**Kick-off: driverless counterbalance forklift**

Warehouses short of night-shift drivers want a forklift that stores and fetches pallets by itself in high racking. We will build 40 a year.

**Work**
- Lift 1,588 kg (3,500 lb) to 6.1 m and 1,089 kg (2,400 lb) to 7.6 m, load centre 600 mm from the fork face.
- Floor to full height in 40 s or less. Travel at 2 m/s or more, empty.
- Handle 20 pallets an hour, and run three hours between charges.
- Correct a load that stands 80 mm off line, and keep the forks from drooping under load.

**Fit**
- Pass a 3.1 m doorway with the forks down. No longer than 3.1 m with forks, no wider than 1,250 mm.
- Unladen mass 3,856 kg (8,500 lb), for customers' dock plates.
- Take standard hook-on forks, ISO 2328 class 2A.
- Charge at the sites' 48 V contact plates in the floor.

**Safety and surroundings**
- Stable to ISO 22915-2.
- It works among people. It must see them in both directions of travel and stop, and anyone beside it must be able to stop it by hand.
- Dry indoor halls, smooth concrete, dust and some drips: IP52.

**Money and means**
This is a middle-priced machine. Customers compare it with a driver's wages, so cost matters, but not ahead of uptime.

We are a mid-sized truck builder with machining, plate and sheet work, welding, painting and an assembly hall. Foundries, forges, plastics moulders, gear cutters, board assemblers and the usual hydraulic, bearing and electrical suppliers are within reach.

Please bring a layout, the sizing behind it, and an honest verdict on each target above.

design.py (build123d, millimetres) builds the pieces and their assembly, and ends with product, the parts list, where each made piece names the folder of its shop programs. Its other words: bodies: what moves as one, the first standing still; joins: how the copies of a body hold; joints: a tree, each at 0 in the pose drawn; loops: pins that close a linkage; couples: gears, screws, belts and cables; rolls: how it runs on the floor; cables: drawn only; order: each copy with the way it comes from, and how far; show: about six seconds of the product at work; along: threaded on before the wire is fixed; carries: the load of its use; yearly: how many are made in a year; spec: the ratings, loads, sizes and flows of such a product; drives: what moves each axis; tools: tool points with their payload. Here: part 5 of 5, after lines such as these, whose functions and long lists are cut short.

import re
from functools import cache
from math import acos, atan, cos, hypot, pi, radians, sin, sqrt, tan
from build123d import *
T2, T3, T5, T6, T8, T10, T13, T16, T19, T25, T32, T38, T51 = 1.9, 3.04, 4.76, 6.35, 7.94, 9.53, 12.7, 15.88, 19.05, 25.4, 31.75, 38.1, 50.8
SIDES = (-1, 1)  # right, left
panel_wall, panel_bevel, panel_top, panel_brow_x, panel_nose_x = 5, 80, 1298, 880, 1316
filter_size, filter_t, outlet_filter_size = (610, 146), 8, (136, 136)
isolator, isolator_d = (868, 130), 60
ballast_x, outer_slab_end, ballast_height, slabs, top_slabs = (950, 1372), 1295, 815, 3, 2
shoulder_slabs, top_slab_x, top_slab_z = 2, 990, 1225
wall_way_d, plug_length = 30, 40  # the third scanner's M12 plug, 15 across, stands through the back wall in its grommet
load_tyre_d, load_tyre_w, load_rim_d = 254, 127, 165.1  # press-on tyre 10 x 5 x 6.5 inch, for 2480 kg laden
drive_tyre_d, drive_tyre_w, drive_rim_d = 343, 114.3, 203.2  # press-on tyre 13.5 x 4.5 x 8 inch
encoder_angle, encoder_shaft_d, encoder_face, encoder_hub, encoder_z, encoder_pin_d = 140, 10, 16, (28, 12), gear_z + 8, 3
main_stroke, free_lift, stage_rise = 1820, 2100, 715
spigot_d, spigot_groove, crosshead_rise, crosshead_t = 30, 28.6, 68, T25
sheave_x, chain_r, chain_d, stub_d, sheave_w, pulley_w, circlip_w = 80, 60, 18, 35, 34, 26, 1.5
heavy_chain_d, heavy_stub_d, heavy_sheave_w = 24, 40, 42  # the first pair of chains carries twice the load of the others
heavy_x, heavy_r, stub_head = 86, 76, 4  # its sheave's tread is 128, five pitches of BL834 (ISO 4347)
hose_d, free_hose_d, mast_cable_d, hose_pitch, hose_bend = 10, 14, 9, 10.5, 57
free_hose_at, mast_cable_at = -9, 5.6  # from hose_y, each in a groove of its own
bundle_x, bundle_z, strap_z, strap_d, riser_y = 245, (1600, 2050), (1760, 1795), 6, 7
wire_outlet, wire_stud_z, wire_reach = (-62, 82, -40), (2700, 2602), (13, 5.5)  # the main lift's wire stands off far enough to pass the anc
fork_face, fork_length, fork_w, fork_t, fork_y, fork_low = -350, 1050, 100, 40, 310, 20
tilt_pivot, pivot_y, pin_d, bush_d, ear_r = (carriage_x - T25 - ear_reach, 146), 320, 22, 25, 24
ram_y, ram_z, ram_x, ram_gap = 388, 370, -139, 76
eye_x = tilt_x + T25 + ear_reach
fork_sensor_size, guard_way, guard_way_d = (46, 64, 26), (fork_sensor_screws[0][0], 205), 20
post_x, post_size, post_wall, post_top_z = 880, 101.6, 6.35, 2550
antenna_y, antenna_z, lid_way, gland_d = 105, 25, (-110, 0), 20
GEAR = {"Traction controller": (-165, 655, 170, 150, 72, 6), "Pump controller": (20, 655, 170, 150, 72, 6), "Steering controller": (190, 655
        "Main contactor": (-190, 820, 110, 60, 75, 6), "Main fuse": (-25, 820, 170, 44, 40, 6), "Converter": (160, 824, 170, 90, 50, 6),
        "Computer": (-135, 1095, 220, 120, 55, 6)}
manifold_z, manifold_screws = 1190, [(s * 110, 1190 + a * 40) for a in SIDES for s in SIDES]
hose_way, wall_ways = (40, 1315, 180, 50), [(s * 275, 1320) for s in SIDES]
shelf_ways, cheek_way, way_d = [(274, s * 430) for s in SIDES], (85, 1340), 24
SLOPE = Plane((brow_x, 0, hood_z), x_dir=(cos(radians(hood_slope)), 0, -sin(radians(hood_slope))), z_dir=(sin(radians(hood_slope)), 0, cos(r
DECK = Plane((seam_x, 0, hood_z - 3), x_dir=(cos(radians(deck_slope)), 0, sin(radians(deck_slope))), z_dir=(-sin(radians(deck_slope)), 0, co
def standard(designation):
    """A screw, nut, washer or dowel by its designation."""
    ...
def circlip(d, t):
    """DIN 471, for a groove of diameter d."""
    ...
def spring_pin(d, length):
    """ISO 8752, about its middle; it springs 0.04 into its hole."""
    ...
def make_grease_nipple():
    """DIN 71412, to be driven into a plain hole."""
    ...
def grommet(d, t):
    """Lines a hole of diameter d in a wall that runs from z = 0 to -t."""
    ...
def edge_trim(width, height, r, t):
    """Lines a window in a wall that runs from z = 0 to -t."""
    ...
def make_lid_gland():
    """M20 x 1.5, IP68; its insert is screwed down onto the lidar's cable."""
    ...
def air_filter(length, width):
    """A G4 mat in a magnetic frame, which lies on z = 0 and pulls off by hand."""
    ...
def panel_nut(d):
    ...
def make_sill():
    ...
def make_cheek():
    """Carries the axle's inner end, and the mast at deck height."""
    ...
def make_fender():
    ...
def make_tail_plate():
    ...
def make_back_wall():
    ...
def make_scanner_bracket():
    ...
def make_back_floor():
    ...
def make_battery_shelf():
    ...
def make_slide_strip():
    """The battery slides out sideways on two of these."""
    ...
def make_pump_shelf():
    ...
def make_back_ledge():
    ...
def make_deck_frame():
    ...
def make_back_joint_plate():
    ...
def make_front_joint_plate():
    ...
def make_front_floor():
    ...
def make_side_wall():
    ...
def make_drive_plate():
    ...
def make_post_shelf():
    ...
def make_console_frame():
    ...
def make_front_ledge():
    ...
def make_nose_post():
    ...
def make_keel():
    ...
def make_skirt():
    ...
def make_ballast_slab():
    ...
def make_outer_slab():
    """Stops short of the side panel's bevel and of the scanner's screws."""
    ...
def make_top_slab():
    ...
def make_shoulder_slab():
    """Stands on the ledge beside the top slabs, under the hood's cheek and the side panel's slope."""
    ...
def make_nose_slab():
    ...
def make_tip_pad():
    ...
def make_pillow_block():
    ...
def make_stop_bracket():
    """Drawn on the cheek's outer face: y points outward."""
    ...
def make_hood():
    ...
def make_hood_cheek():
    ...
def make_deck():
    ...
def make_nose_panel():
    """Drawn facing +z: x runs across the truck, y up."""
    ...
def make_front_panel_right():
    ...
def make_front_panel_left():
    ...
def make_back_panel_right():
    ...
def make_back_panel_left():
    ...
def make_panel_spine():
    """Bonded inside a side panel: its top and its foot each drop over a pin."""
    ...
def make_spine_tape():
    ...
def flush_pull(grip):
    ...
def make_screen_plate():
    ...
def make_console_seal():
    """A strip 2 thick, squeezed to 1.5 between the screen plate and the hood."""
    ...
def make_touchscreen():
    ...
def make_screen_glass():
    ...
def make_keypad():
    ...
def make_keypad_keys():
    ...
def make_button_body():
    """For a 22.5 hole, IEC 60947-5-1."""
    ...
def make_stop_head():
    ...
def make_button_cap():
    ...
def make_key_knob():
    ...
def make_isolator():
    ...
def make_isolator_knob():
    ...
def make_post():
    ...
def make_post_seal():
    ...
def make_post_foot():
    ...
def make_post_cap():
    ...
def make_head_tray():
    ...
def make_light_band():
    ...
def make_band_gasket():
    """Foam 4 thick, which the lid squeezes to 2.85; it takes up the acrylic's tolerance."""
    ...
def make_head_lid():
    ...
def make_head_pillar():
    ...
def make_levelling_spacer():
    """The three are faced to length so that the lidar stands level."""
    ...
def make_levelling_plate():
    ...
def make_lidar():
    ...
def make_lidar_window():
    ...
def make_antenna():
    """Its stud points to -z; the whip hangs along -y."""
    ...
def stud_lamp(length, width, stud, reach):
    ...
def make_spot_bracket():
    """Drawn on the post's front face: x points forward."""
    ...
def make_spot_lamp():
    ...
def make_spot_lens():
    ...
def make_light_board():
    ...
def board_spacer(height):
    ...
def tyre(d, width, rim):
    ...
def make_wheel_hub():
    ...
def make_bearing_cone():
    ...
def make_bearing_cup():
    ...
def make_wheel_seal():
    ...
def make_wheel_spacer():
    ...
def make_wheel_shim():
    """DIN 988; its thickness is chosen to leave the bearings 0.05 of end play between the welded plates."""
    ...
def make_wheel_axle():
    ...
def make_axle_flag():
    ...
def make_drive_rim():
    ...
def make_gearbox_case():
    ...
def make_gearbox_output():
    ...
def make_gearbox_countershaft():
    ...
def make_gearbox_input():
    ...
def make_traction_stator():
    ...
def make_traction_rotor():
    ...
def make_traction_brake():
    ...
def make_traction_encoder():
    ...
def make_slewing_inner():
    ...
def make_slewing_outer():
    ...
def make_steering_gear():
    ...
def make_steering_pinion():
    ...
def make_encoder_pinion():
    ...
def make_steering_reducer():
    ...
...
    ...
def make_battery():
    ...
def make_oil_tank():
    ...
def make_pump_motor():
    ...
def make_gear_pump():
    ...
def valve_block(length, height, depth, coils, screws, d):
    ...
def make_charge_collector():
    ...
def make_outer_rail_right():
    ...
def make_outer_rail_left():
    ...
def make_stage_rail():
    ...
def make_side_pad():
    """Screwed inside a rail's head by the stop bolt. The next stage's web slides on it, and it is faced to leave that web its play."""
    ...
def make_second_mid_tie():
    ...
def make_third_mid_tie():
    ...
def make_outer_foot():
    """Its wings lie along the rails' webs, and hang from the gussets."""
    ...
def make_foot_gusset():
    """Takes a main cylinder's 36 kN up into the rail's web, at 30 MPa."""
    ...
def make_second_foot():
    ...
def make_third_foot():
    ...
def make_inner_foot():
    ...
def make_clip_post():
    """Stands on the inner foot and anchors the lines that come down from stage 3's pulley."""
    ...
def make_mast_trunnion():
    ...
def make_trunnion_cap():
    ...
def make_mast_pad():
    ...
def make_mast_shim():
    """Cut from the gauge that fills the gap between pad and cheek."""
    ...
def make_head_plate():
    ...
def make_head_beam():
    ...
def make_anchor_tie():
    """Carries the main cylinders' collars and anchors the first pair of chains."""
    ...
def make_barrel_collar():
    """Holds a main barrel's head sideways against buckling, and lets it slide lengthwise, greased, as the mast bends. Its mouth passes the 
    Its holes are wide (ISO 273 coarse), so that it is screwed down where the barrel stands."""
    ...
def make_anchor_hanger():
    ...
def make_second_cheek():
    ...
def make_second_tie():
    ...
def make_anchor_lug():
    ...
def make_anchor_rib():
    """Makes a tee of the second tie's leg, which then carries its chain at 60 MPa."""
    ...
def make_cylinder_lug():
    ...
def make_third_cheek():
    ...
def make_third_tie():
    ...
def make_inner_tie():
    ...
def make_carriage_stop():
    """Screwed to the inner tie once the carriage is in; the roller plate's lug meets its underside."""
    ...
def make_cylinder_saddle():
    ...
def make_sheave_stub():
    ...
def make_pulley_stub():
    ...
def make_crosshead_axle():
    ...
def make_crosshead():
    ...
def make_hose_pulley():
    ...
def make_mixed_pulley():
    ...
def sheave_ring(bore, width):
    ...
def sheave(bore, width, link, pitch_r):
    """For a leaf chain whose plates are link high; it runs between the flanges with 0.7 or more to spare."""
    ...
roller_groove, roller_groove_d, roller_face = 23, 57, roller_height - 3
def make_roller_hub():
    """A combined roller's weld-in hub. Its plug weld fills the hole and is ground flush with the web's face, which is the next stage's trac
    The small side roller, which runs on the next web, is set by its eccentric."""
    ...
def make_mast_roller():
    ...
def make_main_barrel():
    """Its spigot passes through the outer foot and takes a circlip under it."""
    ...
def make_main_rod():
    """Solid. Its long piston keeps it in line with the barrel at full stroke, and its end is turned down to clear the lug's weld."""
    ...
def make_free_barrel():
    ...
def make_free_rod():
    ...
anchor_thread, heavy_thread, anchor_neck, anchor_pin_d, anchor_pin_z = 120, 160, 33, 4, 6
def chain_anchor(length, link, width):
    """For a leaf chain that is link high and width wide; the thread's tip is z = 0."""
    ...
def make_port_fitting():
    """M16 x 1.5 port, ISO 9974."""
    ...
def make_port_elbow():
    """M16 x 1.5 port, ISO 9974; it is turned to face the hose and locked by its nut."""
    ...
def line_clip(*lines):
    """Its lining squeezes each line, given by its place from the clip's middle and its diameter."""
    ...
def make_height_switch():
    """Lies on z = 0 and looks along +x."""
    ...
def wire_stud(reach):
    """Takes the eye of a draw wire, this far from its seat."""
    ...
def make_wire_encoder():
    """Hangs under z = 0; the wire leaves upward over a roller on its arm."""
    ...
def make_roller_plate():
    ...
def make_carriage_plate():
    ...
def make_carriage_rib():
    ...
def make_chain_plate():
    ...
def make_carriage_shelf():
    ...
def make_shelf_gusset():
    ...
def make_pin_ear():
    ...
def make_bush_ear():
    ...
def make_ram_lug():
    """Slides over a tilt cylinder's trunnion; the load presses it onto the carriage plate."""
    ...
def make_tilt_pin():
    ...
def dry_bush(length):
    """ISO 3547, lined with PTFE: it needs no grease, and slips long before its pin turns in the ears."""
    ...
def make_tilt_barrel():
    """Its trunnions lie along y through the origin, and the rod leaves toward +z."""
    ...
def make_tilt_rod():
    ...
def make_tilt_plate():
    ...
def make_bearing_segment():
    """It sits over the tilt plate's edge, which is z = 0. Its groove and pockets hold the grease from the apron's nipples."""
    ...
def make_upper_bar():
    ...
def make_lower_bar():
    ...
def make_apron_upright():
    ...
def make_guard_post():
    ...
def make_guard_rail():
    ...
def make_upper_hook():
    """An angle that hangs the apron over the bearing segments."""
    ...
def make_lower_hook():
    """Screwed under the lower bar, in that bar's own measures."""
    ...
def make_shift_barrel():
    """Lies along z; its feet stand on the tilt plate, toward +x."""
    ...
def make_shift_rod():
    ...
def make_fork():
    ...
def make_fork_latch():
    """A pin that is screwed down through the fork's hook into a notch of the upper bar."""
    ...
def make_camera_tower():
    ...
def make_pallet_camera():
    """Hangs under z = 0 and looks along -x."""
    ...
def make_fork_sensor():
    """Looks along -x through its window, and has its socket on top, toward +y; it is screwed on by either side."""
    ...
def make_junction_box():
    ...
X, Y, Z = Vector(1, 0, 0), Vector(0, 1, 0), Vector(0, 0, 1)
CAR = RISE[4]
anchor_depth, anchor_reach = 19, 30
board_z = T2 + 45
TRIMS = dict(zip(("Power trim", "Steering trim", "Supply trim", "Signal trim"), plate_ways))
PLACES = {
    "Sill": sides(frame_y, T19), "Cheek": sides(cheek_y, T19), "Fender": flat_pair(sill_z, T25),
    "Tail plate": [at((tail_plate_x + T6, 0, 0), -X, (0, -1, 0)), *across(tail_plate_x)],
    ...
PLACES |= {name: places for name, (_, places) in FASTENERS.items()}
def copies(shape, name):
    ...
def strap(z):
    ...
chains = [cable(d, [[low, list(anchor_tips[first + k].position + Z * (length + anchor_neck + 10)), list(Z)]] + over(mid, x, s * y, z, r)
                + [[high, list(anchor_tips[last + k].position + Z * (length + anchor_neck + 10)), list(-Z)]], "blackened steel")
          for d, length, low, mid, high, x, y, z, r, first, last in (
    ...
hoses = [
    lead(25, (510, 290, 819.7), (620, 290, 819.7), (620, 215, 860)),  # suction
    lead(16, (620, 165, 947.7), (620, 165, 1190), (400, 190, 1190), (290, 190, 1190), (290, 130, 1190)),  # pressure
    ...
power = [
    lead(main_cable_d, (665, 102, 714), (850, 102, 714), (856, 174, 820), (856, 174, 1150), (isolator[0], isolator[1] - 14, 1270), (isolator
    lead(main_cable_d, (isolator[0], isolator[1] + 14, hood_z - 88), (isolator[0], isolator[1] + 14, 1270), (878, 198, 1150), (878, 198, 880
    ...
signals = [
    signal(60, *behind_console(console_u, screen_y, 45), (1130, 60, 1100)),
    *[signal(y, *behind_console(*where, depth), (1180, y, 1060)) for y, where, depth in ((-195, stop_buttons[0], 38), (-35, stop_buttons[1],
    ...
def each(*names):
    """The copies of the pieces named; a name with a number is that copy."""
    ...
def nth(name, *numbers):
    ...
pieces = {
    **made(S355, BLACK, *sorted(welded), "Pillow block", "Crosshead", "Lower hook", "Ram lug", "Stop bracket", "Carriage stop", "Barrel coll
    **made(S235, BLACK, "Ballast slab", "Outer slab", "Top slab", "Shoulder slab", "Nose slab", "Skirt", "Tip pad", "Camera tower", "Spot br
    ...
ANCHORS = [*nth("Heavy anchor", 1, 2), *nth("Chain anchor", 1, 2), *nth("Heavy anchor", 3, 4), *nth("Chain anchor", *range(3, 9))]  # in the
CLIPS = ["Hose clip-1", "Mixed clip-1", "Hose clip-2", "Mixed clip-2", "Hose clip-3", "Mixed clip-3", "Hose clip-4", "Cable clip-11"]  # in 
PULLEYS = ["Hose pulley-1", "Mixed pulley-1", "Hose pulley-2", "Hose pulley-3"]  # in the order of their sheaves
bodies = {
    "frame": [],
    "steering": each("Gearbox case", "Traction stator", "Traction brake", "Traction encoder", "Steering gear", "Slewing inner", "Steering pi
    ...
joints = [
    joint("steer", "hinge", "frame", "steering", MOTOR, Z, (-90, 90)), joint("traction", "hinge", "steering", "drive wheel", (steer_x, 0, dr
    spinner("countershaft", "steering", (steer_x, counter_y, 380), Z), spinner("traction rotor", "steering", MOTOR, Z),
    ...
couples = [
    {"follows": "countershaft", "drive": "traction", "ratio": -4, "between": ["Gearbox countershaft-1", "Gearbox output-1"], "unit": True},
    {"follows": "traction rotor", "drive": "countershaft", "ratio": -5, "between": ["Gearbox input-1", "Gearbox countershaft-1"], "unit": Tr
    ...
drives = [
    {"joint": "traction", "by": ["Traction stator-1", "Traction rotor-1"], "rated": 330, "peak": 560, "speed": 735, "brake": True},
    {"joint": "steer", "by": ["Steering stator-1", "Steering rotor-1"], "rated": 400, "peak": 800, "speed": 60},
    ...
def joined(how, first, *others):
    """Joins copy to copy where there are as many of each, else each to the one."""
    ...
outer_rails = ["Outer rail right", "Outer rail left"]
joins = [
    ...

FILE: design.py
    *joined("weld", outer_rails, "Outer foot", "Foot gusset", "Anchor tie", "Head plate", "Mast trunnion", "Mast pad"), *joined("weld", "Head plate", "Head beam", "Anchor hanger"), *joined("weld", "Anchor tie", "Anchor hanger"),
    *joined("weld", nth("Stage rail", 1, 2), "Second foot", "Second cheek"), *joined("weld", "Second cheek", "Second tie", "Cylinder lug", "Sheave stub"), *joined("weld", "Second tie", "Anchor lug"),
    *[j for tie, rails in (("Second mid tie", (1, 2)), ("Third mid tie", (3, 4))) for rail in nth("Stage rail", *rails) for j in joined("weld", rail, tie)],
    *joined("weld", nth("Stage rail", 3, 4), "Third foot", "Third cheek", "Third tie"), *joined("weld", "Third cheek", "Third tie", "Pulley stub"),
    *joined("weld", nth("Stage rail", 5, 6), "Inner foot", "Inner tie", "Cylinder saddle"), *joined("weld", "Inner foot", "Clip post"),
    *joined("weld", "Carriage plate", "Carriage rib", "Roller plate", "Chain plate", "Carriage shelf", "Shelf gusset", nth("Pin ear", 1, 2, 3, 4)), *joined("weld", "Roller plate", "Chain plate"), *joined("weld", "Carriage shelf", "Shelf gusset"),
    *joined("weld", "Tilt plate", "Bush ear", nth("Pin ear", 5, 6, 7, 8)), *joined("weld", "Upper bar", "Apron upright", "Upper hook"), *joined("weld", "Lower bar", "Apron upright"),
    # The hubs' plug welds are laid full and ground flush before the rollers go on: side rollers run over those in the rails. The weld metal is not drawn
    *joined("weld", "Stage rail", nth("Roller hub", *range(1, 13))), *joined("weld", "Roller plate", nth("Roller hub", *range(13, 21))),
    *joined("weld", "Guard rail", "Guard post"), *joined("weld", "Post", "Post foot", "Post cap"), *joined("weld", "Hood", "Hood cheek"),
    *joined("press", "Wheel hub", "Load tyre", "Bearing cup", "Wheel seal"), *joined("press", "Drive rim", "Drive tyre"), *joined("press", ["Bush ear", "Tilt rod"], "Tilt bush"), *joined("press", "Ram lug", "Lug bush"),
    *joined("press", "Second cheek", "Heavy keeper"), *joined("press", "Third cheek", "Chain keeper"), *joined("press", "Crosshead", "Crosshead keeper"), *joined("press", ANCHORS[:4] + ANCHORS[8:10], "Anchor pin"),
    *joined("press", "Slewing inner", "Steering pin"), *joined("press", "Encoder pin", "Encoder pinion", "Encoder shaft"),
    *joined("press", "Upper hook", nth("Grease nipple", 1, 2)), *joined("press", "Lower bar", nth("Grease nipple", 3, 4, 5)),
    *joined("press", "Front joint plate", "Joint dowel"), *joined("press", ["Back ledge-1", "Front ledge-1", "Back ledge-2", "Front ledge-2", *["Battery shelf", "Front floor"] * 2], "Panel pin"),
    *joined("glue", "Spine tape", ["Back panel right", "Front panel right", "Back panel left", "Front panel left"], "Panel spine"),  # the tape gives as the panel grows with heat, so that the panel stays flat
    *joined("glue", "Touchscreen", "Screen glass"),  # as it is sold
    *joined("glue", "Light band", "Band gasket"), *joined("glue", "Post", "Post seal"), *joined("magnet", "Nose panel", "Inlet filter"), *joined("magnet", "Back wall", "Outlet filter"), *joined("press", "Screen plate", "Console seal"),
    *joined("snap", ["Back panel right", "Back panel left"], "White pull"), *joined("snap", ["Nose panel", "Hood cheek"], "Grey pull"),
    *joined("snap", "Guard post", "Guard grommet"), *joined("snap", "Post", "Post grommet"), *joined("snap", "Back wall", "Wall grommet", "Scanner grommet", "Hose trim"), *joined("snap", "Battery shelf", "Shelf grommet"),
    *joined("snap", "Cheek", "Cheek grommet"), *joined("snap", ["Front floor", "Tilt plate"], "Plate grommet"), *joined("snap", "Electrical plate", *TRIMS),
    *joined("snap", "Screen plate", "Touchscreen", "Keypad"), *joined("snap", "Top hat rail", "Safety controller", "Safety relay", "Network switch", "Terminal block"),
    *joined("snap", "Roller hub", "Roller circlip"), *joined("snap", "Sheave stub", "Heavy circlip"), *joined("snap", "Pulley stub", nth("Sheave circlip", 1, 2)), *joined("snap", "Crosshead axle", nth("Sheave circlip", 3, 4)), *joined("snap", "Main barrel", "Barrel circlip"),
    *[j for half in (range(1, 5), range(5, 9)) for j in joined("snap", "Tilt pin", nth("Tilt circlip", *half))],
]


def place_of(copy):
    name, _, k = copy.rpartition("-")
    return PLACES[name][int(k) - 1]


def put(way, travel, *names):
    return [{"put": [n for name in names for n in ([name] if name[0] == "@" else each(name))], "from": list(way), "travel": travel}]


def along(path, *names):
    return [{"put": [n for name in names for n in ([name] if name[0] == "@" else each(name))], "path": [list(move) for move in path]}]


def axially(travel, *names):
    """One step for each way in which the copies' own z axes point."""
    ways = {}
    for c in each(*names):
        ways.setdefault(tuple(round(v, 4) + 0 for v in Plane(place_of(c)).z_dir), []).append(c)
    return [step for way, group in ways.items() for step in put(way, travel, *group)]


def sideways(travel, *names, inward=False):
    """Copies on the right come from the right, those on the left from the left; inward: from the middle."""
    found = each(*names)
    return [step for s, half in zip(SIDES, (found[:len(found) // 2], found[len(found) // 2:])) for step in put(Y * (-s if inward else s), travel, *half)]


def from_the_sides(drop, travel, *names):
    """Screws or pins that are brought in from their own side and let down."""
    return [step for s in SIDES for step in along([Z * drop, Y * s * travel], *[c for c in each(*names) if place_of(c).position.Y * s > 0])]


def first(*names):
    return [{"put": each(*names)}]


def group(name, *steps):
    return [{"group": name, "steps": [s for some in steps for s in some]}]


def load_wheel(k):
    a, b, out = 2 * k - 1, 2 * k, Y * SIDES[k - 1]
    return group(f"load wheel {k}", first(f"Wheel hub-{k}"), put(out, 120, f"Load tyre-{k}"),
                 *[put(way, 60, *names) for n, way in ((a, out), (b, -out)) for names in ([f"Bearing cup-{n}", f"Bearing cone-{n}"], [f"Wheel seal-{n}"], [f"Wheel spacer-{n}"], [f"Wheel shim-{n}"])]) + put(-X, 300, f"@load wheel {k}")


def side_cover(name, spine_numbers, s, pulls=()):
    return group(name, first(name), *[put(Y * -s, 150, *nth(piece, *spine_numbers)) for piece in ("Spine tape", "Panel spine")],
                 *([put(Y * s, 40, *nth("White pull", *pulls))] if pulls else [])) + along([Z * 16, Y * s * 250], "@" + name)


def with_rollers(*numbers):
    """The hubs are welded in, ground flush and painted over; then the rollers and their circlips go on."""
    return [step for name in ("Roller hub", "Mast roller", "Roller circlip") for step in sideways(40, *nth(name, *numbers))]


def sheave_set(*numbers):
    return axially(70, *nth("Sheave inner", *numbers), *nth("Chain sheave", *numbers)) + axially(40, *[PULLEYS[k - 1] for k in numbers]) + axially(12, *nth("Sheave circlip", *numbers))


def anchors(path, *numbers):
    """Each chain anchor goes in with its lock nut run on."""
    return [step for k in numbers for step in group(f"anchor {k}", first(ANCHORS[k - 1]), put(-Z, 70, f"Anchor nut-{k}")) + along(path, f"@anchor {k}")]


def tensioned(*numbers):
    """A tension nut, and the pin that keeps it from running off."""
    return along([-Z * (anchor_reach + 1), X * 300], *nth("Tension nut", *numbers)) + axially(30, *nth("Anchor pin", *numbers))


def with_clips(*numbers):
    return axially(25, *[CLIPS[k - 1] for k in numbers]) + axially(16, *nth("Hose clip screw", *numbers))


def with_fan(k, guard):
    return axially(30, f"Fan-{k}") + axially(10, f"Fan guard-{guard}") + axially(40, *nth("Fan screw", *range(4 * k - 3, 4 * k + 1)))


def with_ram(k):
    """A tilt cylinder goes on with a lug over each trunnion."""
    lugs = [group(f"lug {n}", first(f"Ram lug-{n}"), axially(25, f"Lug bush-{n}")) + put(Y * s, 25, f"@lug {n}") for n, s in zip((2 * k - 1, 2 * k), SIDES)]
    return group(f"ram {k}", first(f"Tilt barrel-{k}", f"Tilt rod-{k}"), axially(35, f"Tilt bush-{k + 2}"), *lugs) + put(X, 200, f"@ram {k}")


order = [
    *first("Front floor"), *put(-X, 50, "Front joint plate"), *put(Z, 1400, "Side wall"), *put(X, 650, "Drive plate"), *put(X, 650, "Post shelf"), *put(SLOPE.z_dir, 200, "Console frame"),
    *sideways(260, "Front ledge"), *put(X, 30, "Nose post"), *put(-Z, 100, "Keel"),
    *put(Z, 15, "Horn"), *put(Z, 35, *nth("Plate grommet", 1, 2)), *put(-Z, 120, "Tip pad"), *axially(110, "Pad screw"), *sideways(40, "Skirt"), *axially(30, "Skirt screw"),
    *group("drive", first("Gearbox case", "Gearbox output", "Gearbox countershaft", "Gearbox input"),
           group("drive wheel", first("Drive rim"), put(-Y, 130, "Drive tyre")), put(-Y, 250, "@drive wheel"), axially(60, "Wheel bolt"),
           put(Z, 50, "Steering gear"), put(Z, 60, "Slewing inner", "Slewing outer"), axially(100, "Inner ring screw"), axially(30, "Steering pin"),
           put(Z, 130, "Traction stator", "Traction rotor", "Traction brake", "Traction encoder"), axially(90, "Motor screw")),
    *along([Z * 130, X * 600], "Steering reducer", "Steering output", "Steering sun", "Steering stator", "Steering rotor"),
    *[step for k, s in ((1, 1), (2, 1), (3, -1), (4, -1)) for step in along([Z * 40, Y * s * 30, X * 600], f"Reducer screw-{k}")],
    *along([-Z * 60, X * 600], "Steering pinion"), *along([-Z * 20, X * 600], "Pinion washer"), *along([-Z * 30, X * 600], "Pinion screw"),
    *along([Z * 110, X * 550], "Steering encoder", "Encoder shaft"), *along([Z * 90, X * 550], "Encoder screw"), *along([-Z * 35, X * 550], "Encoder pinion"), *axially(500, "Encoder pin"),
    *put(-Z, 900, "@drive"), *along([Z * 400, X * 600], "Outer ring screw"),
    *group("fan", first("Fan bracket"), with_fan(1, 1), put(-X, 10, "Fan guard-2"), axially(10, "Fan nut")), *put(X, 80, "@fan"), *axially(25, "Fan bracket screw"),
    *group("electrics", first("Electrical plate"), put(X, 15, *TRIMS), put(-X, 20, "Heat sink"), axially(20, "Sink screw"), with_fan(2, 3), put(X, 90, *GEAR), axially(90, "Equipment screw"), put(X, 90, "Top hat rail"), axially(20, "Rail screw"), put(X, 90, "Safety controller", "Safety relay", "Network switch", "Terminal block"),
           axially(20, "Interface spacer"), put(X, 80, "Interface board"), axially(20, "Interface screw")), *put(X, 150, "@electrics"), *axially(30, "Plate screw"),
    *put(Z, 60, "Inclination sensor"), *axially(40, "Inclination screw"),
    *group("back module", first("Back floor"), put(-X, 30, "Back wall"), sideways(40, "Sill"), put(X, 30, "Back joint plate"), put(-X, 380, "Cheek"), put(Y, 1100, "Battery shelf"), sideways(220, "Fender"),
           put(Y, 1000, "Pump shelf"), sideways(90, "Back ledge"), put(Y, 900, "Deck frame"), sideways(200, "Tail plate"), put(-X, 120, "Scanner bracket"),
           put(Z, 30, *nth("Panel pin", 1, 2, 5, 6, 9, 10, 13, 14)), axially(25, "Wall grommet", "Shelf grommet", "Scanner grommet", "Cheek grommet", "Hose trim"),
           along([Z * 20, -Y * 1000], "Slide strip"), axially(20, "Strip screw"), with_fan(3, 4), axially(20, "Outlet filter"), put(-X, 350, "Scanner-3"), axially(25, "Tail scanner screw"),
           load_wheel(1), load_wheel(2), axially(180, "Wheel axle"), sideways(30, "Axle flag"), axially(30, "Flag screw"), put(-Z, 70, "Charge collector"), axially(30, "Collector screw")),
    *put(-X, 100, "@back module"), *axially(70, "Joint bolt"),
    *[step for k, s in enumerate(SIDES * 4, 1) for step in along([X * 30, Y * -s * 125, -X * 150, Y * s * 600], f"Joint nut-{k}")],
    *put(-X, 40, "Joint dowel"),  # their holes are reamed through both welded frames, bolted together
    *[step for k in range(slabs) for step in sideways(260, *nth("Ballast slab", 2 * k + 1, 2 * k + 2))], *put(X, 90, "Nose slab"), *axially(190, "Nose slab bolt"), *sideways(100, "Outer slab"), *axially(240, "Ballast bolt"),
    *[step for k in range(top_slabs) for step in sideways(260, *nth("Top slab", 2 * k + 1, 2 * k + 2))],
    *[step for k in range(shoulder_slabs) for step in sideways(160, *nth("Shoulder slab", 2 * k + 1, 2 * k + 2))], *axially(240, "Top slab bolt"),
    *put(-Z, 120, *nth("Scanner", 1, 2)), *axially(45, "Scanner screw"), *from_the_sides(30, 100, *nth("Panel pin", 3, 4, 7, 8, 11, 12, 15, 16)),
    *along([X * 30, -Y * 700], "Manifold"), *axially(100, "Manifold screw"), *put(-Y, 950, "Oil tank"), *from_the_sides(30, 250, "Tank bolt"), *put(-Y, 800, "Pump motor", "Gear pump"), *axially(25, "Pump bolt"),
    *put(-Y, 1000, "Battery"), *from_the_sides(30, 200, "Battery bolt"),
    *group("mast",
           first("Outer foot"), put(-X, 200, *outer_rails), sideways(40, "Foot gusset"), put(X, 220, "Anchor tie"), sideways(60, "Head plate"), put(X, 130, "Head beam"), sideways(60, "Anchor hanger"), sideways(60, "Mast trunnion"), sideways(60, "Mast pad"),
           put(Z, 2700, "Main barrel", "Main rod"), put(-Z, 15, "Barrel circlip"), put(X, 40, "Port fitting"),
           *[along([Z * 140, Y * s * 100], f"Barrel collar-{k}") for k, s in enumerate(SIDES, 1)], axially(10, "Collar washer"), axially(45, "Collar bolt"),
           group("second stage", first("Second foot"), put(-X, 200, *nth("Stage rail", 1, 2)), put(X, 170, "Second mid tie"), put(X, 250, "Second cheek"), put(X, 40, "Second tie"), put(-Z, 40, "Anchor lug"), put(Z, 350, "Anchor rib"), sideways(90, "Cylinder lug"), sideways(90, "Sheave stub"), with_rollers(1, 2, 3, 4),
                 with_clips(3, 4)),
           put(Z, 2700, "@second stage"), axially(80, "Rod screw"),
           group("third stage", first("Third foot"), put(-X, 200, *nth("Stage rail", 3, 4)), put(X, 150, "Third mid tie"), put(X, 150, "Third cheek"), put(Z, 30, "Third tie"), sideways(100, "Pulley stub"), with_rollers(5, 6, 7, 8),
                 anchors([Z * 40], 5, 6)),
           put(Z, 2100, "@third stage"),
           *[along([Y * -s * 170, X * 300], *names) for k, s in enumerate(SIDES, 1) for names in ([f"Heavy sheave inner-{k}", f"Heavy sheave-{k}"], [f"Heavy circlip-{k}"])], sideways(70, "Heavy keeper"),
           group("inner stage", first("Inner foot"), put(-X, 200, *nth("Stage rail", 5, 6)), put(X, 30, "Inner tie"), put(X, 120, "Cylinder saddle"), put(Z, 30, "Clip post"), with_rollers(9, 10, 11, 12),
                 along([Z * 25, -X * 300], "Free barrel", "Free rod"), put(X, 80, "Saddle washer"), axially(60, "Saddle screw"), put(X, 40, "Port elbow"), anchors([Z * 55], 7, 8, 9, 10), tensioned(5, 6), with_clips(5, 6), axially(15, "Wire stud")),
           put(Z, 2100, "@inner stage"), sheave_set(1, 2), sideways(90, "Chain keeper"),
           anchors([Z * 85, X * 300], 1, 2), anchors([Z * 55, Y * 100, X * 300], 3), anchors([Z * 55, Y * -100, X * 300], 4), tensioned(1, 2, 3, 4), put(Z, 60, "Side pad"), axially(50, "Stop bolt"),
           group("carriage", first("Carriage plate"), put(-X, 50, "Carriage rib"), put(X, 140, "Roller plate"), put(X, 140, "Chain plate"), put(-X, 150, "Shelf gusset"), put(-X, 180, "Carriage shelf"), put(-X, 70, *nth("Pin ear", 1, 2, 3, 4)),
                 with_rollers(*range(13, 21)), anchors([Z * 40], 11, 12), with_clips(7, 8), with_ram(1), with_ram(2), axially(40, "Ram screw"),
                 put(-X, 200, "Carriage valve", "Junction box"), axially(80, "Valve screw", "Junction screw"),
                 group("tower", first("Camera tower"), put(-X, 120, "Pallet camera"), axially(25, "Camera screw")), put(Z, 60, "@tower"), axially(25, "Tower screw"),
                 group("tilt frame", first("Tilt plate"), put(X, 70, "Bush ear", *nth("Pin ear", 5, 6, 7, 8)), axially(40, *nth("Tilt bush", 1, 2)), axially(35, *nth("Plate grommet", 3, 4)), axially(40, "Bearing segment"), axially(25, "Segment screw"),
                       put(-X, 60, "Shift barrel", "Shift rod"), axially(40, "Shift screw"),
                       group("apron", first("Upper bar"), put(-Z, 250, "Apron upright"), put(-Z, 100, "Lower bar"), put(X, 60, "Upper hook"), axially(15, "Grease nipple")),
                       along([Z * 30, -X * 150], "@apron"), put(-Z, 60, "Lower hook"), axially(45, "Hook screw"), axially(60, "Shift rod screw")),
                 put(-X, 200, "@tilt frame"), axially(90, "Tilt pin"),
                 *[along([Y * -s * 10, -Z * 200], f"Tilt circlip-{k}") + along([Y * -s * 160, Z * 50, X * 400], f"Tilt circlip-{k + 2}") for k, s in enumerate(SIDES, 1)], axially(10, *nth("Tilt circlip", 5, 6, 7, 8)),
                 sideways(260, "Fork"), put(Z, 70, "Fork latch"), group("guard", first("Guard rail"), sideways(40, "Guard post")), put(Z, 130, "@guard"), axially(50, "Guard bolt"), axially(30, "Guard grommet"), sideways(40, "Fork sensor"), axially(50, "Sensor screw")),
           put(Z, 700, "@carriage"), put(Z, 120, "Carriage stop"), axially(35, "Carriage stop screw"), along([-Z * 200, -X * 500], "Wire encoder-2"), along([-Z * 200, -X * 500], *nth("Wire encoder screw", 3, 4)),
           group("crosshead", first("Crosshead"), put(Y, 240, "Crosshead axle"), put(Y, 100, "Crosshead keeper"), sheave_set(3, 4)), along([Z * 26, X * 300], "@crosshead"),
           with_clips(1, 2), axially(15, "Long stud"), axially(30, *nth("Cable clip", *range(1, 11))), axially(20, "Clip screw"), axially(25, "Tail lamp"), put(-Z, 90, "Wire encoder-1"), axially(25, *nth("Wire encoder screw", 1, 2)), sideways(60, "Pillow block"),
           axially(15, "Trunnion cap"), axially(25, "Trunnion screw")),
    *put(-X, 600, "@mast"), *from_the_sides(70, 300, "Pillow screw"), *put(-X, 100, "Mast shim"), *axially(10, "Mast washer"), *axially(60, "Mast bolt"), *axially(30, "Height switch"), *axially(40, "Switch screw"),
    *[step for k, s in ((1, -1), (2, 1)) for step in group(f"stop {k}", first(f"Stop bracket-{k}"), axially(50, f"Stop button-{k + 2}", f"Stop head-{k + 2}"), axially(45, f"Button nut-{k + 5}")) + put(Y * s, 200, f"@stop {k}")],
    *axially(30, "Bracket screw"),
    *group("post", first("Post"), put(-Z, 30, "Post foot"), put(Z, 30, "Post cap"), axially(30, "Marker lamp"), axially(15, "Post grommet"), put(X, 40, "Spot bracket"), axially(20, "Spot screw"), put(Z, 40, "Spot lamp", "Spot lens"), axially(25, "Spot bolt"),
           group("tray", first("Head tray"), put(Z, 60, "Light spacer"), axially(15, "Spacer screw"), axially(30, "Antenna"), axially(20, "Antenna nut")), put(Z, 40, "@tray"), put(Z, 70, "Head pillar"),
           put(Z, 40, "Light board"), axially(25, "Light board screw"), put(Z, 30, "Light band"), put(Z, 10, "Band gasket"), group("lid", first("Head lid"), axially(20, "Lid gland"), axially(15, "Gland nut")), put(Z, 20, "@lid"), axially(25, "Lid screw"), put(Z, 20, "Levelling spacer"),
           group("lidar", first("Levelling plate"), put(Z, 20, "Lidar", "Lidar window"), axially(20, "Lidar screw")), put(Z, 30, "@lidar"), axially(30, "Levelling screw")),
    *put(Z, 450, "@post"), *from_the_sides(400, 600, "Post bolt"), {"put": each("Post seal"), "in_place": "wound"},
    *side_cover("Front panel right", (3, 4), -1), *side_cover("Front panel left", (7, 8), 1), *axially(45, *nth("Panel screw", 1, 2)),
    *group("hood", first("Hood"), sideways(30, "Hood cheek"), axially(30, *nth("Grey pull", 2, 3)), put(Z, 100, "Isolator", "Isolator knob"), axially(90, "Isolator nut")),
    *along([Z * 110, X * 700], "@hood"), *axially(20, "Hood screw"),
    *group("console", first("Screen plate"), axially(60, "Touchscreen", "Screen glass", "Keypad", "Keypad keys"),
           axially(50, *nth("Stop button", 1, 2), *nth("Stop head", 1, 2), "Lit button", "Button cap", "Key switch", "Key knob"), axially(45, *nth("Button nut", 1, 2, 3, 4, 5))),
    *put(SLOPE.z_dir, 120, "@console"), *put(SLOPE.z_dir, 60, "Console seal"), *axially(20, "Console screw"),
    *group("nose", first("Nose panel"), axially(30, "Grey pull-1"), axially(20, "Inlet filter")), *put(X, 60, "@nose"), *axially(20, "Nose screw"),
    *put(DECK.z_dir, 150, "Deck"), *axially(20, "Deck screw"),
    *side_cover("Back panel right", (1, 2), -1, (1, 2)), *side_cover("Back panel left", (5, 6), 1, (3, 4)), *axially(160, *nth("Panel screw", 3, 4)),
]

if __name__ == "__main__":
    assembly = Compound(children=[
        *copies(make_sill(), "Sill"),  # Sill
        *copies(make_cheek(), "Cheek"),  # Cheek
        *copies(make_fender(), "Fender"),  # Fender
        *copies(make_tail_plate(), "Tail plate"),  # Tail plate
        PLACES["Back wall"][0] * make_back_wall(),  # Back wall-1
        PLACES["Scanner bracket"][0] * make_scanner_bracket(),  # Scanner bracket-1
        *copies(make_slide_strip(), "Slide strip"),  # Slide strip
        PLACES["Back floor"][0] * make_back_floor(),  # Back floor-1
        PLACES["Battery shelf"][0] * make_battery_shelf(),  # Battery shelf-1
        PLACES["Pump shelf"][0] * make_pump_shelf(),  # Pump shelf-1
        *copies(make_back_ledge(), "Back ledge"),  # Back ledge
        PLACES["Deck frame"][0] * make_deck_frame(),  # Deck frame-1
        PLACES["Back joint plate"][0] * make_back_joint_plate(),  # Back joint plate-1
        PLACES["Front joint plate"][0] * make_front_joint_plate(),  # Front joint plate-1
        PLACES["Front floor"][0] * make_front_floor(),  # Front floor-1
        *copies(make_side_wall(), "Side wall"),  # Side wall
        PLACES["Drive plate"][0] * make_drive_plate(),  # Drive plate-1
        PLACES["Post shelf"][0] * make_post_shelf(),  # Post shelf-1
        PLACES["Console frame"][0] * make_console_frame(),  # Console frame-1
        *copies(make_front_ledge(), "Front ledge"),  # Front ledge
        *copies(make_nose_post(), "Nose post"),  # Nose post
        *copies(make_keel(), "Keel"),  # Keel
        *copies(make_skirt(), "Skirt"),  # Skirt
        *copies(make_ballast_slab(), "Ballast slab"),  # Ballast slab
        *copies(make_outer_slab(), "Outer slab"),  # Outer slab
        *copies(make_top_slab(), "Top slab"),  # Top slab
        *copies(make_shoulder_slab(), "Shoulder slab"),  # Shoulder slab
        PLACES["Nose slab"][0] * make_nose_slab(),  # Nose slab-1
        *copies(make_tip_pad(), "Tip pad"),  # Tip pad
        *copies(make_pillow_block(), "Pillow block"),  # Pillow block
        *copies(make_stop_bracket(), "Stop bracket"),  # Stop bracket
        PLACES["Hood"][0] * make_hood(),  # Hood-1
        *copies(make_hood_cheek(), "Hood cheek"),  # Hood cheek
        PLACES["Deck"][0] * make_deck(),  # Deck-1
        PLACES["Nose panel"][0] * make_nose_panel(),  # Nose panel-1
        PLACES["Front panel right"][0] * make_front_panel_right(),  # Front panel right-1
        PLACES["Front panel left"][0] * make_front_panel_left(),  # Front panel left-1
        PLACES["Back panel right"][0] * make_back_panel_right(),  # Back panel right-1
        PLACES["Back panel left"][0] * make_back_panel_left(),  # Back panel left-1
        *copies(make_panel_spine(), "Panel spine"),  # Panel spine
        *copies(make_spine_tape(), "Spine tape"),  # Spine tape
        *copies(flush_pull(panel_wall), "White pull"),  # White pull
        *copies(flush_pull(T2), "Grey pull"),  # Grey pull
        PLACES["Screen plate"][0] * make_screen_plate(),  # Screen plate-1
        PLACES["Console seal"][0] * make_console_seal(),  # Console seal-1
        PLACES["Touchscreen"][0] * make_touchscreen(),  # Touchscreen-1
        PLACES["Screen glass"][0] * make_screen_glass(),  # Screen glass-1
        PLACES["Keypad"][0] * make_keypad(),  # Keypad-1
        PLACES["Keypad keys"][0] * make_keypad_keys(),  # Keypad keys-1
        *copies(make_button_body(), "Stop button"),  # Stop button
        *copies(make_stop_head(), "Stop head"),  # Stop head
        *copies(make_button_body(), "Lit button"),  # Lit button
        *copies(make_button_cap(), "Button cap"),  # Button cap
        PLACES["Key switch"][0] * make_button_body(),  # Key switch-1
        PLACES["Key knob"][0] * make_key_knob(),  # Key knob-1
        *copies(panel_nut(22), "Button nut"),  # Button nut
        PLACES["Isolator"][0] * make_isolator(),  # Isolator-1
        PLACES["Isolator knob"][0] * make_isolator_knob(),  # Isolator knob-1
        PLACES["Isolator nut"][0] * panel_nut(isolator_d),  # Isolator nut-1
        PLACES["Post"][0] * make_post(),  # Post-1
        PLACES["Post seal"][0] * make_post_seal(),  # Post seal-1
        PLACES["Post foot"][0] * make_post_foot(),  # Post foot-1
        PLACES["Post cap"][0] * make_post_cap(),  # Post cap-1
        PLACES["Head tray"][0] * make_head_tray(),  # Head tray-1
        *copies(make_head_pillar(), "Head pillar"),  # Head pillar
        *copies(board_spacer(board_z - T2), "Light spacer"),  # Light spacer
        PLACES["Light board"][0] * make_light_board(),  # Light board-1
        PLACES["Light band"][0] * make_light_band(),  # Light band-1
        PLACES["Band gasket"][0] * make_band_gasket(),  # Band gasket-1
        PLACES["Head lid"][0] * make_head_lid(),  # Head lid-1
        *copies(make_levelling_spacer(), "Levelling spacer"),  # Levelling spacer
        PLACES["Levelling plate"][0] * make_levelling_plate(),  # Levelling plate-1
        PLACES["Lidar"][0] * make_lidar(),  # Lidar-1
        PLACES["Lidar window"][0] * make_lidar_window(),  # Lidar window-1
        *copies(make_antenna(), "Antenna"),  # Antenna
        *copies(stud_lamp(96, 30, 6, 8), "Marker lamp"),  # Marker lamp
        PLACES["Spot bracket"][0] * make_spot_bracket(),  # Spot bracket-1
        PLACES["Spot lamp"][0] * make_spot_lamp(),  # Spot lamp-1
        PLACES["Spot lens"][0] * make_spot_lens(),  # Spot lens-1
        *copies(tyre(load_tyre_d, load_tyre_w, load_rim_d), "Load tyre"),  # Load tyre
        *copies(make_wheel_hub(), "Wheel hub"),  # Wheel hub
        *copies(make_bearing_cup(), "Bearing cup"),  # Bearing cup
        *copies(make_bearing_cone(), "Bearing cone"),  # Bearing cone
        *copies(make_wheel_seal(), "Wheel seal"),  # Wheel seal
        *copies(make_wheel_spacer(), "Wheel spacer"),  # Wheel spacer
        *copies(make_wheel_shim(), "Wheel shim"),  # Wheel shim
        *copies(make_wheel_axle(), "Wheel axle"),  # Wheel axle
        *copies(make_axle_flag(), "Axle flag"),  # Axle flag
        PLACES["Drive tyre"][0] * tyre(drive_tyre_d, drive_tyre_w, drive_rim_d),  # Drive tyre-1
        PLACES["Drive rim"][0] * make_drive_rim(),  # Drive rim-1
        PLACES["Gearbox case"][0] * make_gearbox_case(),  # Gearbox case-1
        PLACES["Gearbox output"][0] * make_gearbox_output(),  # Gearbox output-1
        PLACES["Gearbox countershaft"][0] * make_gearbox_countershaft(),  # Gearbox countershaft-1
        PLACES["Gearbox input"][0] * make_gearbox_input(),  # Gearbox input-1
        PLACES["Traction stator"][0] * make_traction_stator(),  # Traction stator-1
        PLACES["Traction rotor"][0] * make_traction_rotor(),  # Traction rotor-1
        PLACES["Traction brake"][0] * make_traction_brake(),  # Traction brake-1
        PLACES["Traction encoder"][0] * make_traction_encoder(),  # Traction encoder-1
        PLACES["Steering gear"][0] * make_steering_gear(),  # Steering gear-1
        PLACES["Slewing inner"][0] * make_slewing_inner(),  # Slewing inner-1
        PLACES["Slewing outer"][0] * make_slewing_outer(),  # Slewing outer-1
        PLACES["Steering reducer"][0] * make_steering_reducer(),  # Steering reducer-1
        PLACES["Steering output"][0] * make_steering_output(),  # Steering output-1
        PLACES["Steering sun"][0] * make_steering_sun(),  # Steering sun-1
        PLACES["Steering stator"][0] * make_steering_stator(),  # Steering stator-1
        PLACES["Steering rotor"][0] * make_steering_rotor(),  # Steering rotor-1
        PLACES["Steering pinion"][0] * make_steering_pinion(),  # Steering pinion-1
        PLACES["Pinion washer"][0] * make_pinion_washer(),  # Pinion washer-1
        PLACES["Steering encoder"][0] * make_steering_encoder(),  # Steering encoder-1
        PLACES["Encoder shaft"][0] * make_encoder_shaft(),  # Encoder shaft-1
        PLACES["Encoder pinion"][0] * make_encoder_pinion(),  # Encoder pinion-1
        PLACES["Encoder pin"][0] * spring_pin(encoder_pin_d, encoder_hub[0]),  # Encoder pin-1
        PLACES["Electrical plate"][0] * make_electrical_plate(),  # Electrical plate-1
        PLACES["Traction controller"][0] * plate_unit("Traction controller", studs=5, plugs=2),  # Traction controller-1
        PLACES["Pump controller"][0] * plate_unit("Pump controller", studs=5, plugs=2),  # Pump controller-1
        PLACES["Steering controller"][0] * plate_unit("Steering controller", studs=4, plugs=2),  # Steering controller-1
        PLACES["Main contactor"][0] * plate_unit("Main contactor", studs=2),  # Main contactor-1
        PLACES["Main fuse"][0] * plate_unit("Main fuse", studs=5),  # Main fuse-1
        PLACES["Converter"][0] * plate_unit("Converter", fins=10, plugs=2),  # Converter-1
        PLACES["Computer"][0] * plate_unit("Computer", fins=14, plugs=5),  # Computer-1
        PLACES["Top hat rail"][0] * make_top_hat_rail(),  # Top hat rail-1
        PLACES["Safety controller"][0] * rail_unit(8),  # Safety controller-1
        PLACES["Safety relay"][0] * rail_unit(2),  # Safety relay-1
        PLACES["Heat sink"][0] * make_heat_sink(),  # Heat sink-1
        PLACES["Horn"][0] * make_horn(),  # Horn-1
        PLACES["Inclination sensor"][0] * make_inclination_sensor(),  # Inclination sensor-1
        PLACES["Network switch"][0] * rail_unit(2),  # Network switch-1
        PLACES["Terminal block"][0] * rail_unit(12, 7.5),  # Terminal block-1
        *copies(make_interface_spacer(), "Interface spacer"),  # Interface spacer
        PLACES["Interface board"][0] * make_interface_board(),  # Interface board-1
        PLACES["Lid gland"][0] * make_lid_gland(),  # Lid gland-1
        PLACES["Gland nut"][0] * panel_nut(gland_d),  # Gland nut-1
        PLACES["Post grommet"][0] * grommet(12, post_wall),  # Post grommet-1
        *copies(grommet(wall_way_d, T8), "Wall grommet"),  # Wall grommet
        *copies(grommet(30, T13), "Shelf grommet"),  # Shelf grommet
        PLACES["Scanner grommet"][0] * grommet(wall_way_d, T8),  # Scanner grommet-1
        *copies(grommet(way_d, T19), "Cheek grommet"),  # Cheek grommet
        *copies(grommet(guard_way_d, T19), "Guard grommet"),  # Guard grommet
        *copies(grommet(way_d, T25), "Plate grommet"),  # Plate grommet
        PLACES["Hose trim"][0] * edge_trim(*hose_way[2:], 12, T8),  # Hose trim-1
        PLACES["Power trim"][0] * edge_trim(*TRIMS["Power trim"][2:], 9, T6),  # Power trim-1
        PLACES["Steering trim"][0] * edge_trim(*TRIMS["Steering trim"][2:], 9, T6),  # Steering trim-1
        PLACES["Supply trim"][0] * edge_trim(*TRIMS["Supply trim"][2:], 9, T6),  # Supply trim-1
        PLACES["Signal trim"][0] * edge_trim(*TRIMS["Signal trim"][2:], 9, T6),  # Signal trim-1
        *copies(make_fan_guard(), "Fan guard"),  # Fan guard
        PLACES["Fan bracket"][0] * make_fan_bracket(),  # Fan bracket-1
        *copies(make_fan(), "Fan"),  # Fan
        PLACES["Inlet filter"][0] * air_filter(*filter_size),  # Inlet filter-1
        PLACES["Outlet filter"][0] * air_filter(*outlet_filter_size),  # Outlet filter-1
        *copies(make_scanner(), "Scanner"),  # Scanner
        PLACES["Battery"][0] * make_battery(),  # Battery-1
        PLACES["Charge collector"][0] * make_charge_collector(),  # Charge collector-1
        PLACES["Oil tank"][0] * make_oil_tank(),  # Oil tank-1
        PLACES["Pump motor"][0] * make_pump_motor(),  # Pump motor-1
        PLACES["Gear pump"][0] * make_gear_pump(),  # Gear pump-1
        PLACES["Manifold"][0] * valve_block(260, 120, 78, 5, [(y, z - manifold_z) for y, z in manifold_screws], 8),  # Manifold-1
        PLACES["Outer rail right"][0] * make_outer_rail_right(),  # Outer rail right-1
        PLACES["Outer rail left"][0] * make_outer_rail_left(),  # Outer rail left-1
        *copies(make_stage_rail(), "Stage rail"),  # Stage rail
        *copies(make_side_pad(), "Side pad"),  # Side pad
        *copies(make_second_mid_tie(), "Second mid tie"),  # Second mid tie

        *copies(make_third_mid_tie(), "Third mid tie"),  # Third mid tie
        PLACES["Outer foot"][0] * make_outer_foot(),  # Outer foot-1
        *copies(make_foot_gusset(), "Foot gusset"),  # Foot gusset
        *copies(make_mast_trunnion(), "Mast trunnion"),  # Mast trunnion
        *copies(make_trunnion_cap(), "Trunnion cap"),  # Trunnion cap
        *copies(make_mast_pad(), "Mast pad"),  # Mast pad
        *copies(make_mast_shim(), "Mast shim"),  # Mast shim
        *copies(make_head_plate(), "Head plate"),  # Head plate
        PLACES["Head beam"][0] * make_head_beam(),  # Head beam-1
        PLACES["Anchor tie"][0] * make_anchor_tie(),  # Anchor tie-1
        *copies(make_anchor_hanger(), "Anchor hanger"),  # Anchor hanger
        PLACES["Second foot"][0] * make_second_foot(),  # Second foot-1
        *copies(make_second_cheek(), "Second cheek"),  # Second cheek
        PLACES["Second tie"][0] * make_second_tie(),  # Second tie-1
        *copies(make_anchor_lug(), "Anchor lug"),  # Anchor lug
        *copies(make_anchor_rib(), "Anchor rib"),  # Anchor rib
        *copies(make_cylinder_lug(), "Cylinder lug"),  # Cylinder lug
        *copies(make_sheave_stub(), "Sheave stub"),  # Sheave stub
        PLACES["Third foot"][0] * make_third_foot(),  # Third foot-1
        *copies(make_third_cheek(), "Third cheek"),  # Third cheek
        PLACES["Third tie"][0] * make_third_tie(),  # Third tie-1
        *copies(make_pulley_stub(), "Pulley stub"),  # Pulley stub
        PLACES["Inner foot"][0] * make_inner_foot(),  # Inner foot-1
        PLACES["Inner tie"][0] * make_inner_tie(),  # Inner tie-1
        *copies(make_carriage_stop(), "Carriage stop"),  # Carriage stop
        PLACES["Cylinder saddle"][0] * make_cylinder_saddle(),  # Cylinder saddle-1
        *copies(make_roller_hub(), "Roller hub"),  # Roller hub
        *copies(make_mast_roller(), "Mast roller"),  # Mast roller
        *copies(circlip(roller_groove_d, 2), "Roller circlip"),  # Roller circlip
        *copies(sheave_ring(stub_d, sheave_w), "Sheave inner"),  # Sheave inner
        *copies(sheave(stub_d, sheave_w, chain_d, chain_r), "Chain sheave"),  # Chain sheave
        *copies(make_hose_pulley(), "Hose pulley"),  # Hose pulley
        PLACES["Mixed pulley"][0] * make_mixed_pulley(),  # Mixed pulley-1
        *copies(circlip(stub_d - 2, circlip_w), "Sheave circlip"),  # Sheave circlip
        *copies(sheave_ring(heavy_stub_d, heavy_sheave_w), "Heavy sheave inner"),  # Heavy sheave inner
        *copies(sheave(heavy_stub_d, heavy_sheave_w, heavy_chain_d, heavy_r), "Heavy sheave"),  # Heavy sheave
        *copies(circlip(heavy_stub_d - 2.5, 1.75), "Heavy circlip"),  # Heavy circlip
        *copies(make_main_barrel(), "Main barrel"),  # Main barrel
        *copies(circlip(spigot_groove, circlip_w), "Barrel circlip"),  # Barrel circlip
        *copies(make_main_rod(), "Main rod"),  # Main rod
        *copies(make_barrel_collar(), "Barrel collar"),  # Barrel collar
        PLACES["Free barrel"][0] * make_free_barrel(),  # Free barrel-1
        PLACES["Free rod"][0] * make_free_rod(),  # Free rod-1
        *copies(make_port_fitting(), "Port fitting"),  # Port fitting
        PLACES["Port elbow"][0] * make_port_elbow(),  # Port elbow-1
        PLACES["Crosshead"][0] * make_crosshead(),  # Crosshead-1
        PLACES["Crosshead axle"][0] * make_crosshead_axle(),  # Crosshead axle-1
        *copies(chain_anchor(heavy_thread, heavy_chain_d, 34), "Heavy anchor"),  # Heavy anchor
        *copies(chain_anchor(anchor_thread, chain_d, 26), "Chain anchor"),  # Chain anchor
        *copies(spring_pin(anchor_pin_d, 24), "Anchor pin"),  # Anchor pin
        *copies(line_clip((0, mast_cable_d)), "Cable clip"),  # Cable clip
        *copies(stud_lamp(46, 26, 6, 10), "Tail lamp"),  # Tail lamp
        *copies(make_wire_encoder(), "Wire encoder"),  # Wire encoder
        PLACES["Long stud"][0] * wire_stud(wire_reach[0]),  # Long stud-1
        PLACES["Wire stud"][0] * wire_stud(wire_reach[1]),  # Wire stud-1
        *copies(line_clip((-hose_pitch / 2, hose_d), (hose_pitch / 2, hose_d)), "Hose clip"),  # Hose clip
        *copies(line_clip((free_hose_at, free_hose_d), (mast_cable_at, mast_cable_d)), "Mixed clip"),  # Mixed clip
        *copies(make_clip_post(), "Clip post"),  # Clip post
        PLACES["Height switch"][0] * make_height_switch(),  # Height switch-1
        *copies(make_roller_plate(), "Roller plate"),  # Roller plate
        PLACES["Carriage plate"][0] * make_carriage_plate(),  # Carriage plate-1
        *copies(make_carriage_rib(), "Carriage rib"),  # Carriage rib
        PLACES["Chain plate"][0] * make_chain_plate(),  # Chain plate-1
        PLACES["Carriage shelf"][0] * make_carriage_shelf(),  # Carriage shelf-1
        *copies(make_shelf_gusset(), "Shelf gusset"),  # Shelf gusset
        *copies(make_pin_ear(), "Pin ear"),  # Pin ear
        *copies(make_ram_lug(), "Ram lug"),  # Ram lug
        *copies(make_bush_ear(), "Bush ear"),  # Bush ear
        PLACES["Tilt plate"][0] * make_tilt_plate(),  # Tilt plate-1
        *copies(dry_bush(30), "Tilt bush"),  # Tilt bush
        *copies(dry_bush(20), "Lug bush"),  # Lug bush
        *copies(make_grease_nipple(), "Grease nipple"),  # Grease nipple
        *copies(make_tilt_pin(), "Tilt pin"),  # Tilt pin
        *copies(circlip(pin_d - 1, 1.2), "Tilt circlip"),  # Tilt circlip
        *copies(make_tilt_barrel(), "Tilt barrel"),  # Tilt barrel
        *copies(make_tilt_rod(), "Tilt rod"),  # Tilt rod
        *copies(make_bearing_segment(), "Bearing segment"),  # Bearing segment
        PLACES["Shift barrel"][0] * make_shift_barrel(),  # Shift barrel-1
        PLACES["Shift rod"][0] * make_shift_rod(),  # Shift rod-1
        PLACES["Upper bar"][0] * make_upper_bar(),  # Upper bar-1
        PLACES["Lower bar"][0] * make_lower_bar(),  # Lower bar-1
        PLACES["Lower hook"][0] * make_lower_hook(),  # Lower hook-1
        *copies(make_apron_upright(), "Apron upright"),  # Apron upright
        PLACES["Upper hook"][0] * make_upper_hook(),  # Upper hook-1
        *copies(make_guard_post(), "Guard post"),  # Guard post
        PLACES["Guard rail"][0] * make_guard_rail(),  # Guard rail-1
        *copies(make_fork(), "Fork"),  # Fork
        *copies(make_fork_latch(), "Fork latch"),  # Fork latch
        *copies(make_fork_sensor(), "Fork sensor"),  # Fork sensor
        PLACES["Camera tower"][0] * make_camera_tower(),  # Camera tower-1
        PLACES["Pallet camera"][0] * make_pallet_camera(),  # Pallet camera-1
        PLACES["Carriage valve"][0] * valve_block(150, 70, 55, 2, [(s * 60, 0) for s in SIDES], 8),  # Carriage valve-1
        PLACES["Junction box"][0] * make_junction_box(),  # Junction box-1
        *copies(standard("ISO4017 M20x55"), "Joint bolt"),  # Joint bolt
        *copies(standard("ISO4032 M20"), "Joint nut"),  # Joint nut
        *copies(standard("ISO2338 16x30"), "Joint dowel"),  # Joint dowel
        *copies(standard("ISO4017 M16x220"), "Ballast bolt"),  # Ballast bolt
        *copies(standard("ISO4017 M16x220"), "Top slab bolt"),  # Top slab bolt
        *copies(standard("ISO4017 M16x170"), "Nose slab bolt"),  # Nose slab bolt
        *copies(standard("ISO7380 M8x20"), "Skirt screw"),  # Skirt screw
        *copies(standard("ISO4762 M12x60"), "Pad screw"),  # Pad screw
        *copies(standard("ISO4762 M16x50"), "Pillow screw"),  # Pillow screw
        *copies(standard("ISO4017 M16x40"), "Mast bolt"),  # Mast bolt
        *copies(standard("ISO7089 M16"), "Mast washer"),  # Mast washer
        *copies(standard("ISO4017 M12x20"), "Trunnion screw"),  # Trunnion screw
        *copies(standard("ISO4762 M8x20"), "Bracket screw"),  # Bracket screw
        *copies(standard("ISO7380 M6x12"), "Hood screw"),  # Hood screw
        *copies(standard("ISO7380 M6x12"), "Deck screw"),  # Deck screw
        *copies(standard("ISO7380 M6x12"), "Nose screw"),  # Nose screw
        *copies(standard("ISO7380 M4x10"), "Console screw"),  # Console screw
        *copies(standard("ISO2338 8x20"), "Panel pin"),  # Panel pin
        *copies(standard("ISO4762 M8x35"), "Panel screw"),  # Panel screw
        *copies(standard("ISO4762 M12x30"), "Post bolt"),  # Post bolt
        *copies(standard("ISO7380 M3x8"), "Spacer screw"),  # Spacer screw
        *copies(standard("ISO4762 M3x8"), "Light board screw"),  # Light board screw
        *copies(standard("ISO7380 M6x16"), "Lid screw"),  # Lid screw
        *copies(standard("ISO4762 M6x20"), "Levelling screw"),  # Levelling screw
        *copies(standard("ISO4762 M5x12"), "Lidar screw"),  # Lidar screw
        *copies(standard("ISO4032 M12"), "Antenna nut"),  # Antenna nut
        *copies(standard("ISO7380 M6x12"), "Spot screw"),  # Spot screw
        *copies(standard("ISO4762 M5x16"), "Spot bolt"),  # Spot bolt
        *copies(standard("ISO7380 M10x20"), "Flag screw"),  # Flag screw
        *copies(standard("ISO4017 M12x35"), "Wheel bolt"),  # Wheel bolt
        *copies(standard("ISO4762 M12x90"), "Inner ring screw"),  # Inner ring screw
        *copies(standard("ISO4762 M12x50"), "Outer ring screw"),  # Outer ring screw
        *copies(standard("ISO4762 M8x30"), "Motor screw"),  # Motor screw
        *copies(standard("ISO4762 M8x30"), "Reducer screw"),  # Reducer screw
        PLACES["Pinion screw"][0] * standard("ISO7380 M8x20"),  # Pinion screw-1
        *copies(standard("ISO4762 M5x16"), "Encoder screw"),  # Encoder screw
        PLACES["Steering pin"][0] * standard("ISO2338 20x50"),  # Steering pin-1
        *copies(standard("ISO4762 M5x12"), "Sink screw"),  # Sink screw
        *copies(standard("ISO4762 M8x20"), "Plate screw"),  # Plate screw
        *copies(standard("ISO4762 M6x12"), "Equipment screw"),  # Equipment screw
        *copies(standard("ISO7380 M5x8"), "Rail screw"),  # Rail screw
        *copies(standard("ISO4762 M3x6"), "Interface screw"),  # Interface screw
        *copies(standard("ISO4762 M4x35"), "Fan screw"),  # Fan screw
        *copies(standard("ISO4032 M4"), "Fan nut"),  # Fan nut
        *copies(standard("ISO4762 M6x16"), "Fan bracket screw"),  # Fan bracket screw
        *copies(standard("ISO4762 M6x35"), "Scanner screw"),  # Scanner screw
        *copies(standard("ISO4762 M6x20"), "Tail scanner screw"),  # Tail scanner screw
        *copies(standard("ISO10642 M5x16"), "Strip screw"),  # Strip screw
        *copies(standard("ISO4017 M10x25"), "Battery bolt"),  # Battery bolt
        *copies(standard("ISO7380 M6x20"), "Collector screw"),  # Collector screw
        *copies(standard("ISO4017 M10x16"), "Tank bolt"),  # Tank bolt
        *copies(standard("ISO4017 M10x20"), "Pump bolt"),  # Pump bolt
        *copies(standard("ISO4762 M8x90"), "Manifold screw"),  # Manifold screw
        *copies(standard("ISO4762 M5x30"), "Inclination screw"),  # Inclination screw
        *copies(standard("ISO4762 M16x40"), "Stop bolt"),  # Stop bolt
        *copies(standard("ISO4762 M5x30"), "Switch screw"),  # Switch screw
        *copies(standard("ISO4017 M8x30"), "Carriage stop screw"),  # Carriage stop screw
        *copies(standard("ISO2338 12x60"), "Heavy keeper"),  # Heavy keeper
        *copies(standard("ISO2338 12x80"), "Chain keeper"),  # Chain keeper
        PLACES["Crosshead keeper"][0] * standard("ISO2338 12x140"),  # Crosshead keeper-1
        *copies(standard("ISO4762 M16x65"), "Rod screw"),  # Rod screw
        *copies(standard("ISO4017 M12x35"), "Collar bolt"),  # Collar bolt
        *copies(standard("ISO7089 M12"), "Collar washer"),  # Collar washer
        *copies(standard("ISO4762 M12x45"), "Saddle screw"),  # Saddle screw
        *copies(standard("ISO7089 M12"), "Saddle washer"),  # Saddle washer
        *copies(standard("ISO4032 M16"), "Anchor nut"),  # Anchor nut
        *copies(standard("ISO4032 M16"), "Tension nut"),  # Tension nut
        *copies(standard("ISO7380 M6x12"), "Clip screw"),  # Clip screw
        *copies(standard("ISO7380 M6x12"), "Hose clip screw"),  # Hose clip screw
        *copies(standard("ISO4762 M8x30"), "Ram screw"),  # Ram screw
        *copies(standard("ISO4762 M6x16"), "Wire encoder screw"),  # Wire encoder screw
        *copies(standard("ISO10642 M5x16"), "Segment screw"),  # Segment screw
        *copies(standard("ISO4762 M10x30"), "Shift screw"),  # Shift screw
        PLACES["Shift rod screw"][0] * standard("ISO4762 M12x50"),  # Shift rod screw-1
        *copies(standard("ISO4762 M10x35"), "Hook screw"),  # Hook screw
        *copies(standard("ISO4017 M12x40"), "Guard bolt"),  # Guard bolt
        *copies(standard("ISO7380 M6x40"), "Sensor screw"),  # Sensor screw
        *copies(standard("ISO4762 M8x16"), "Tower screw"),  # Tower screw
        *copies(standard("ISO7380 M6x16"), "Camera screw"),  # Camera screw
        *copies(standard("ISO4762 M8x70"), "Valve screw"),  # Valve screw
        *copies(standard("ISO4762 M6x16"), "Junction screw"),  # Junction screw
    ])

product = {
    "name": "Driverless counterbalance pallet truck, four-stage mast",
    "yearly": 40,
    "pieces": pieces,
    "bodies": bodies,
    "joins": joins,
    "joints": joints,
    "loops": [{"between": [f"tilt rod {k + 1}", "tilt frame"], "at": list((CAR * Pos(eye_x, s * ram_y, ram_z)).position), "axis": [0, 1, 0]} for k, s in enumerate(SIDES)],
    "couples": couples,
    "drives": drives,
    "rolls": {"along": [1, 0, 0], "wheels": [["traction", "Drive tyre-1"], ["load wheel 1", "Load tyre-1"], ["load wheel 2", "Load tyre-2"]]},
    "tools": [{"on": "Fork-1", "at": list((CAR * Pos(fork_face - 600, 0, fork_low + fork_t)).position), "payload_kg": 1588}],  # to 6.1 m; above that the controller allows 1089 kg
    "carries": [{"on": ["Fork-1", "Fork-2"], "newtons": 15600}],
    "cables": chains + hoses + power + signals + [strap(z) for z in strap_z],
    "order": order,
    "show": [
        {"light": True, "seconds": 0.2},
        {"move": {"side shift": 80, "tilt": -2}, "seconds": 0.6},
        {"move": {"side shift": 0, "tilt": 0, "main lift": -stage_rise, "roll": 400}, "seconds": 1},
        {"move": {"free lift": -free_lift + 60}, "seconds": 1},
        {"move": {"roll": -400}, "seconds": 0.8},
        {"move": {"free lift": -free_lift + 250, "tilt": 4, "steer": 90}, "seconds": 0.7},
        {"move": {"free lift": 0, "steer": 0, "roll": 0}, "seconds": 1},
        {"move": {"main lift": main_stroke - stage_rise}, "seconds": 1.4},
        {"move": {"tilt": 0, "side shift": -80}, "seconds": 0.5},
    ],
    "spec": {"size": [2800, 1060, None], "grams": 3856000, "volts": 48, "ip": 52,
             "loads": [{"in": "Main barrel-1", "bar": 180}, {"in": "Free barrel-1", "bar": 180}, {"in": "Head tray-1", "bar": 0}]},  # the relief setting; the light head is open to the post
}
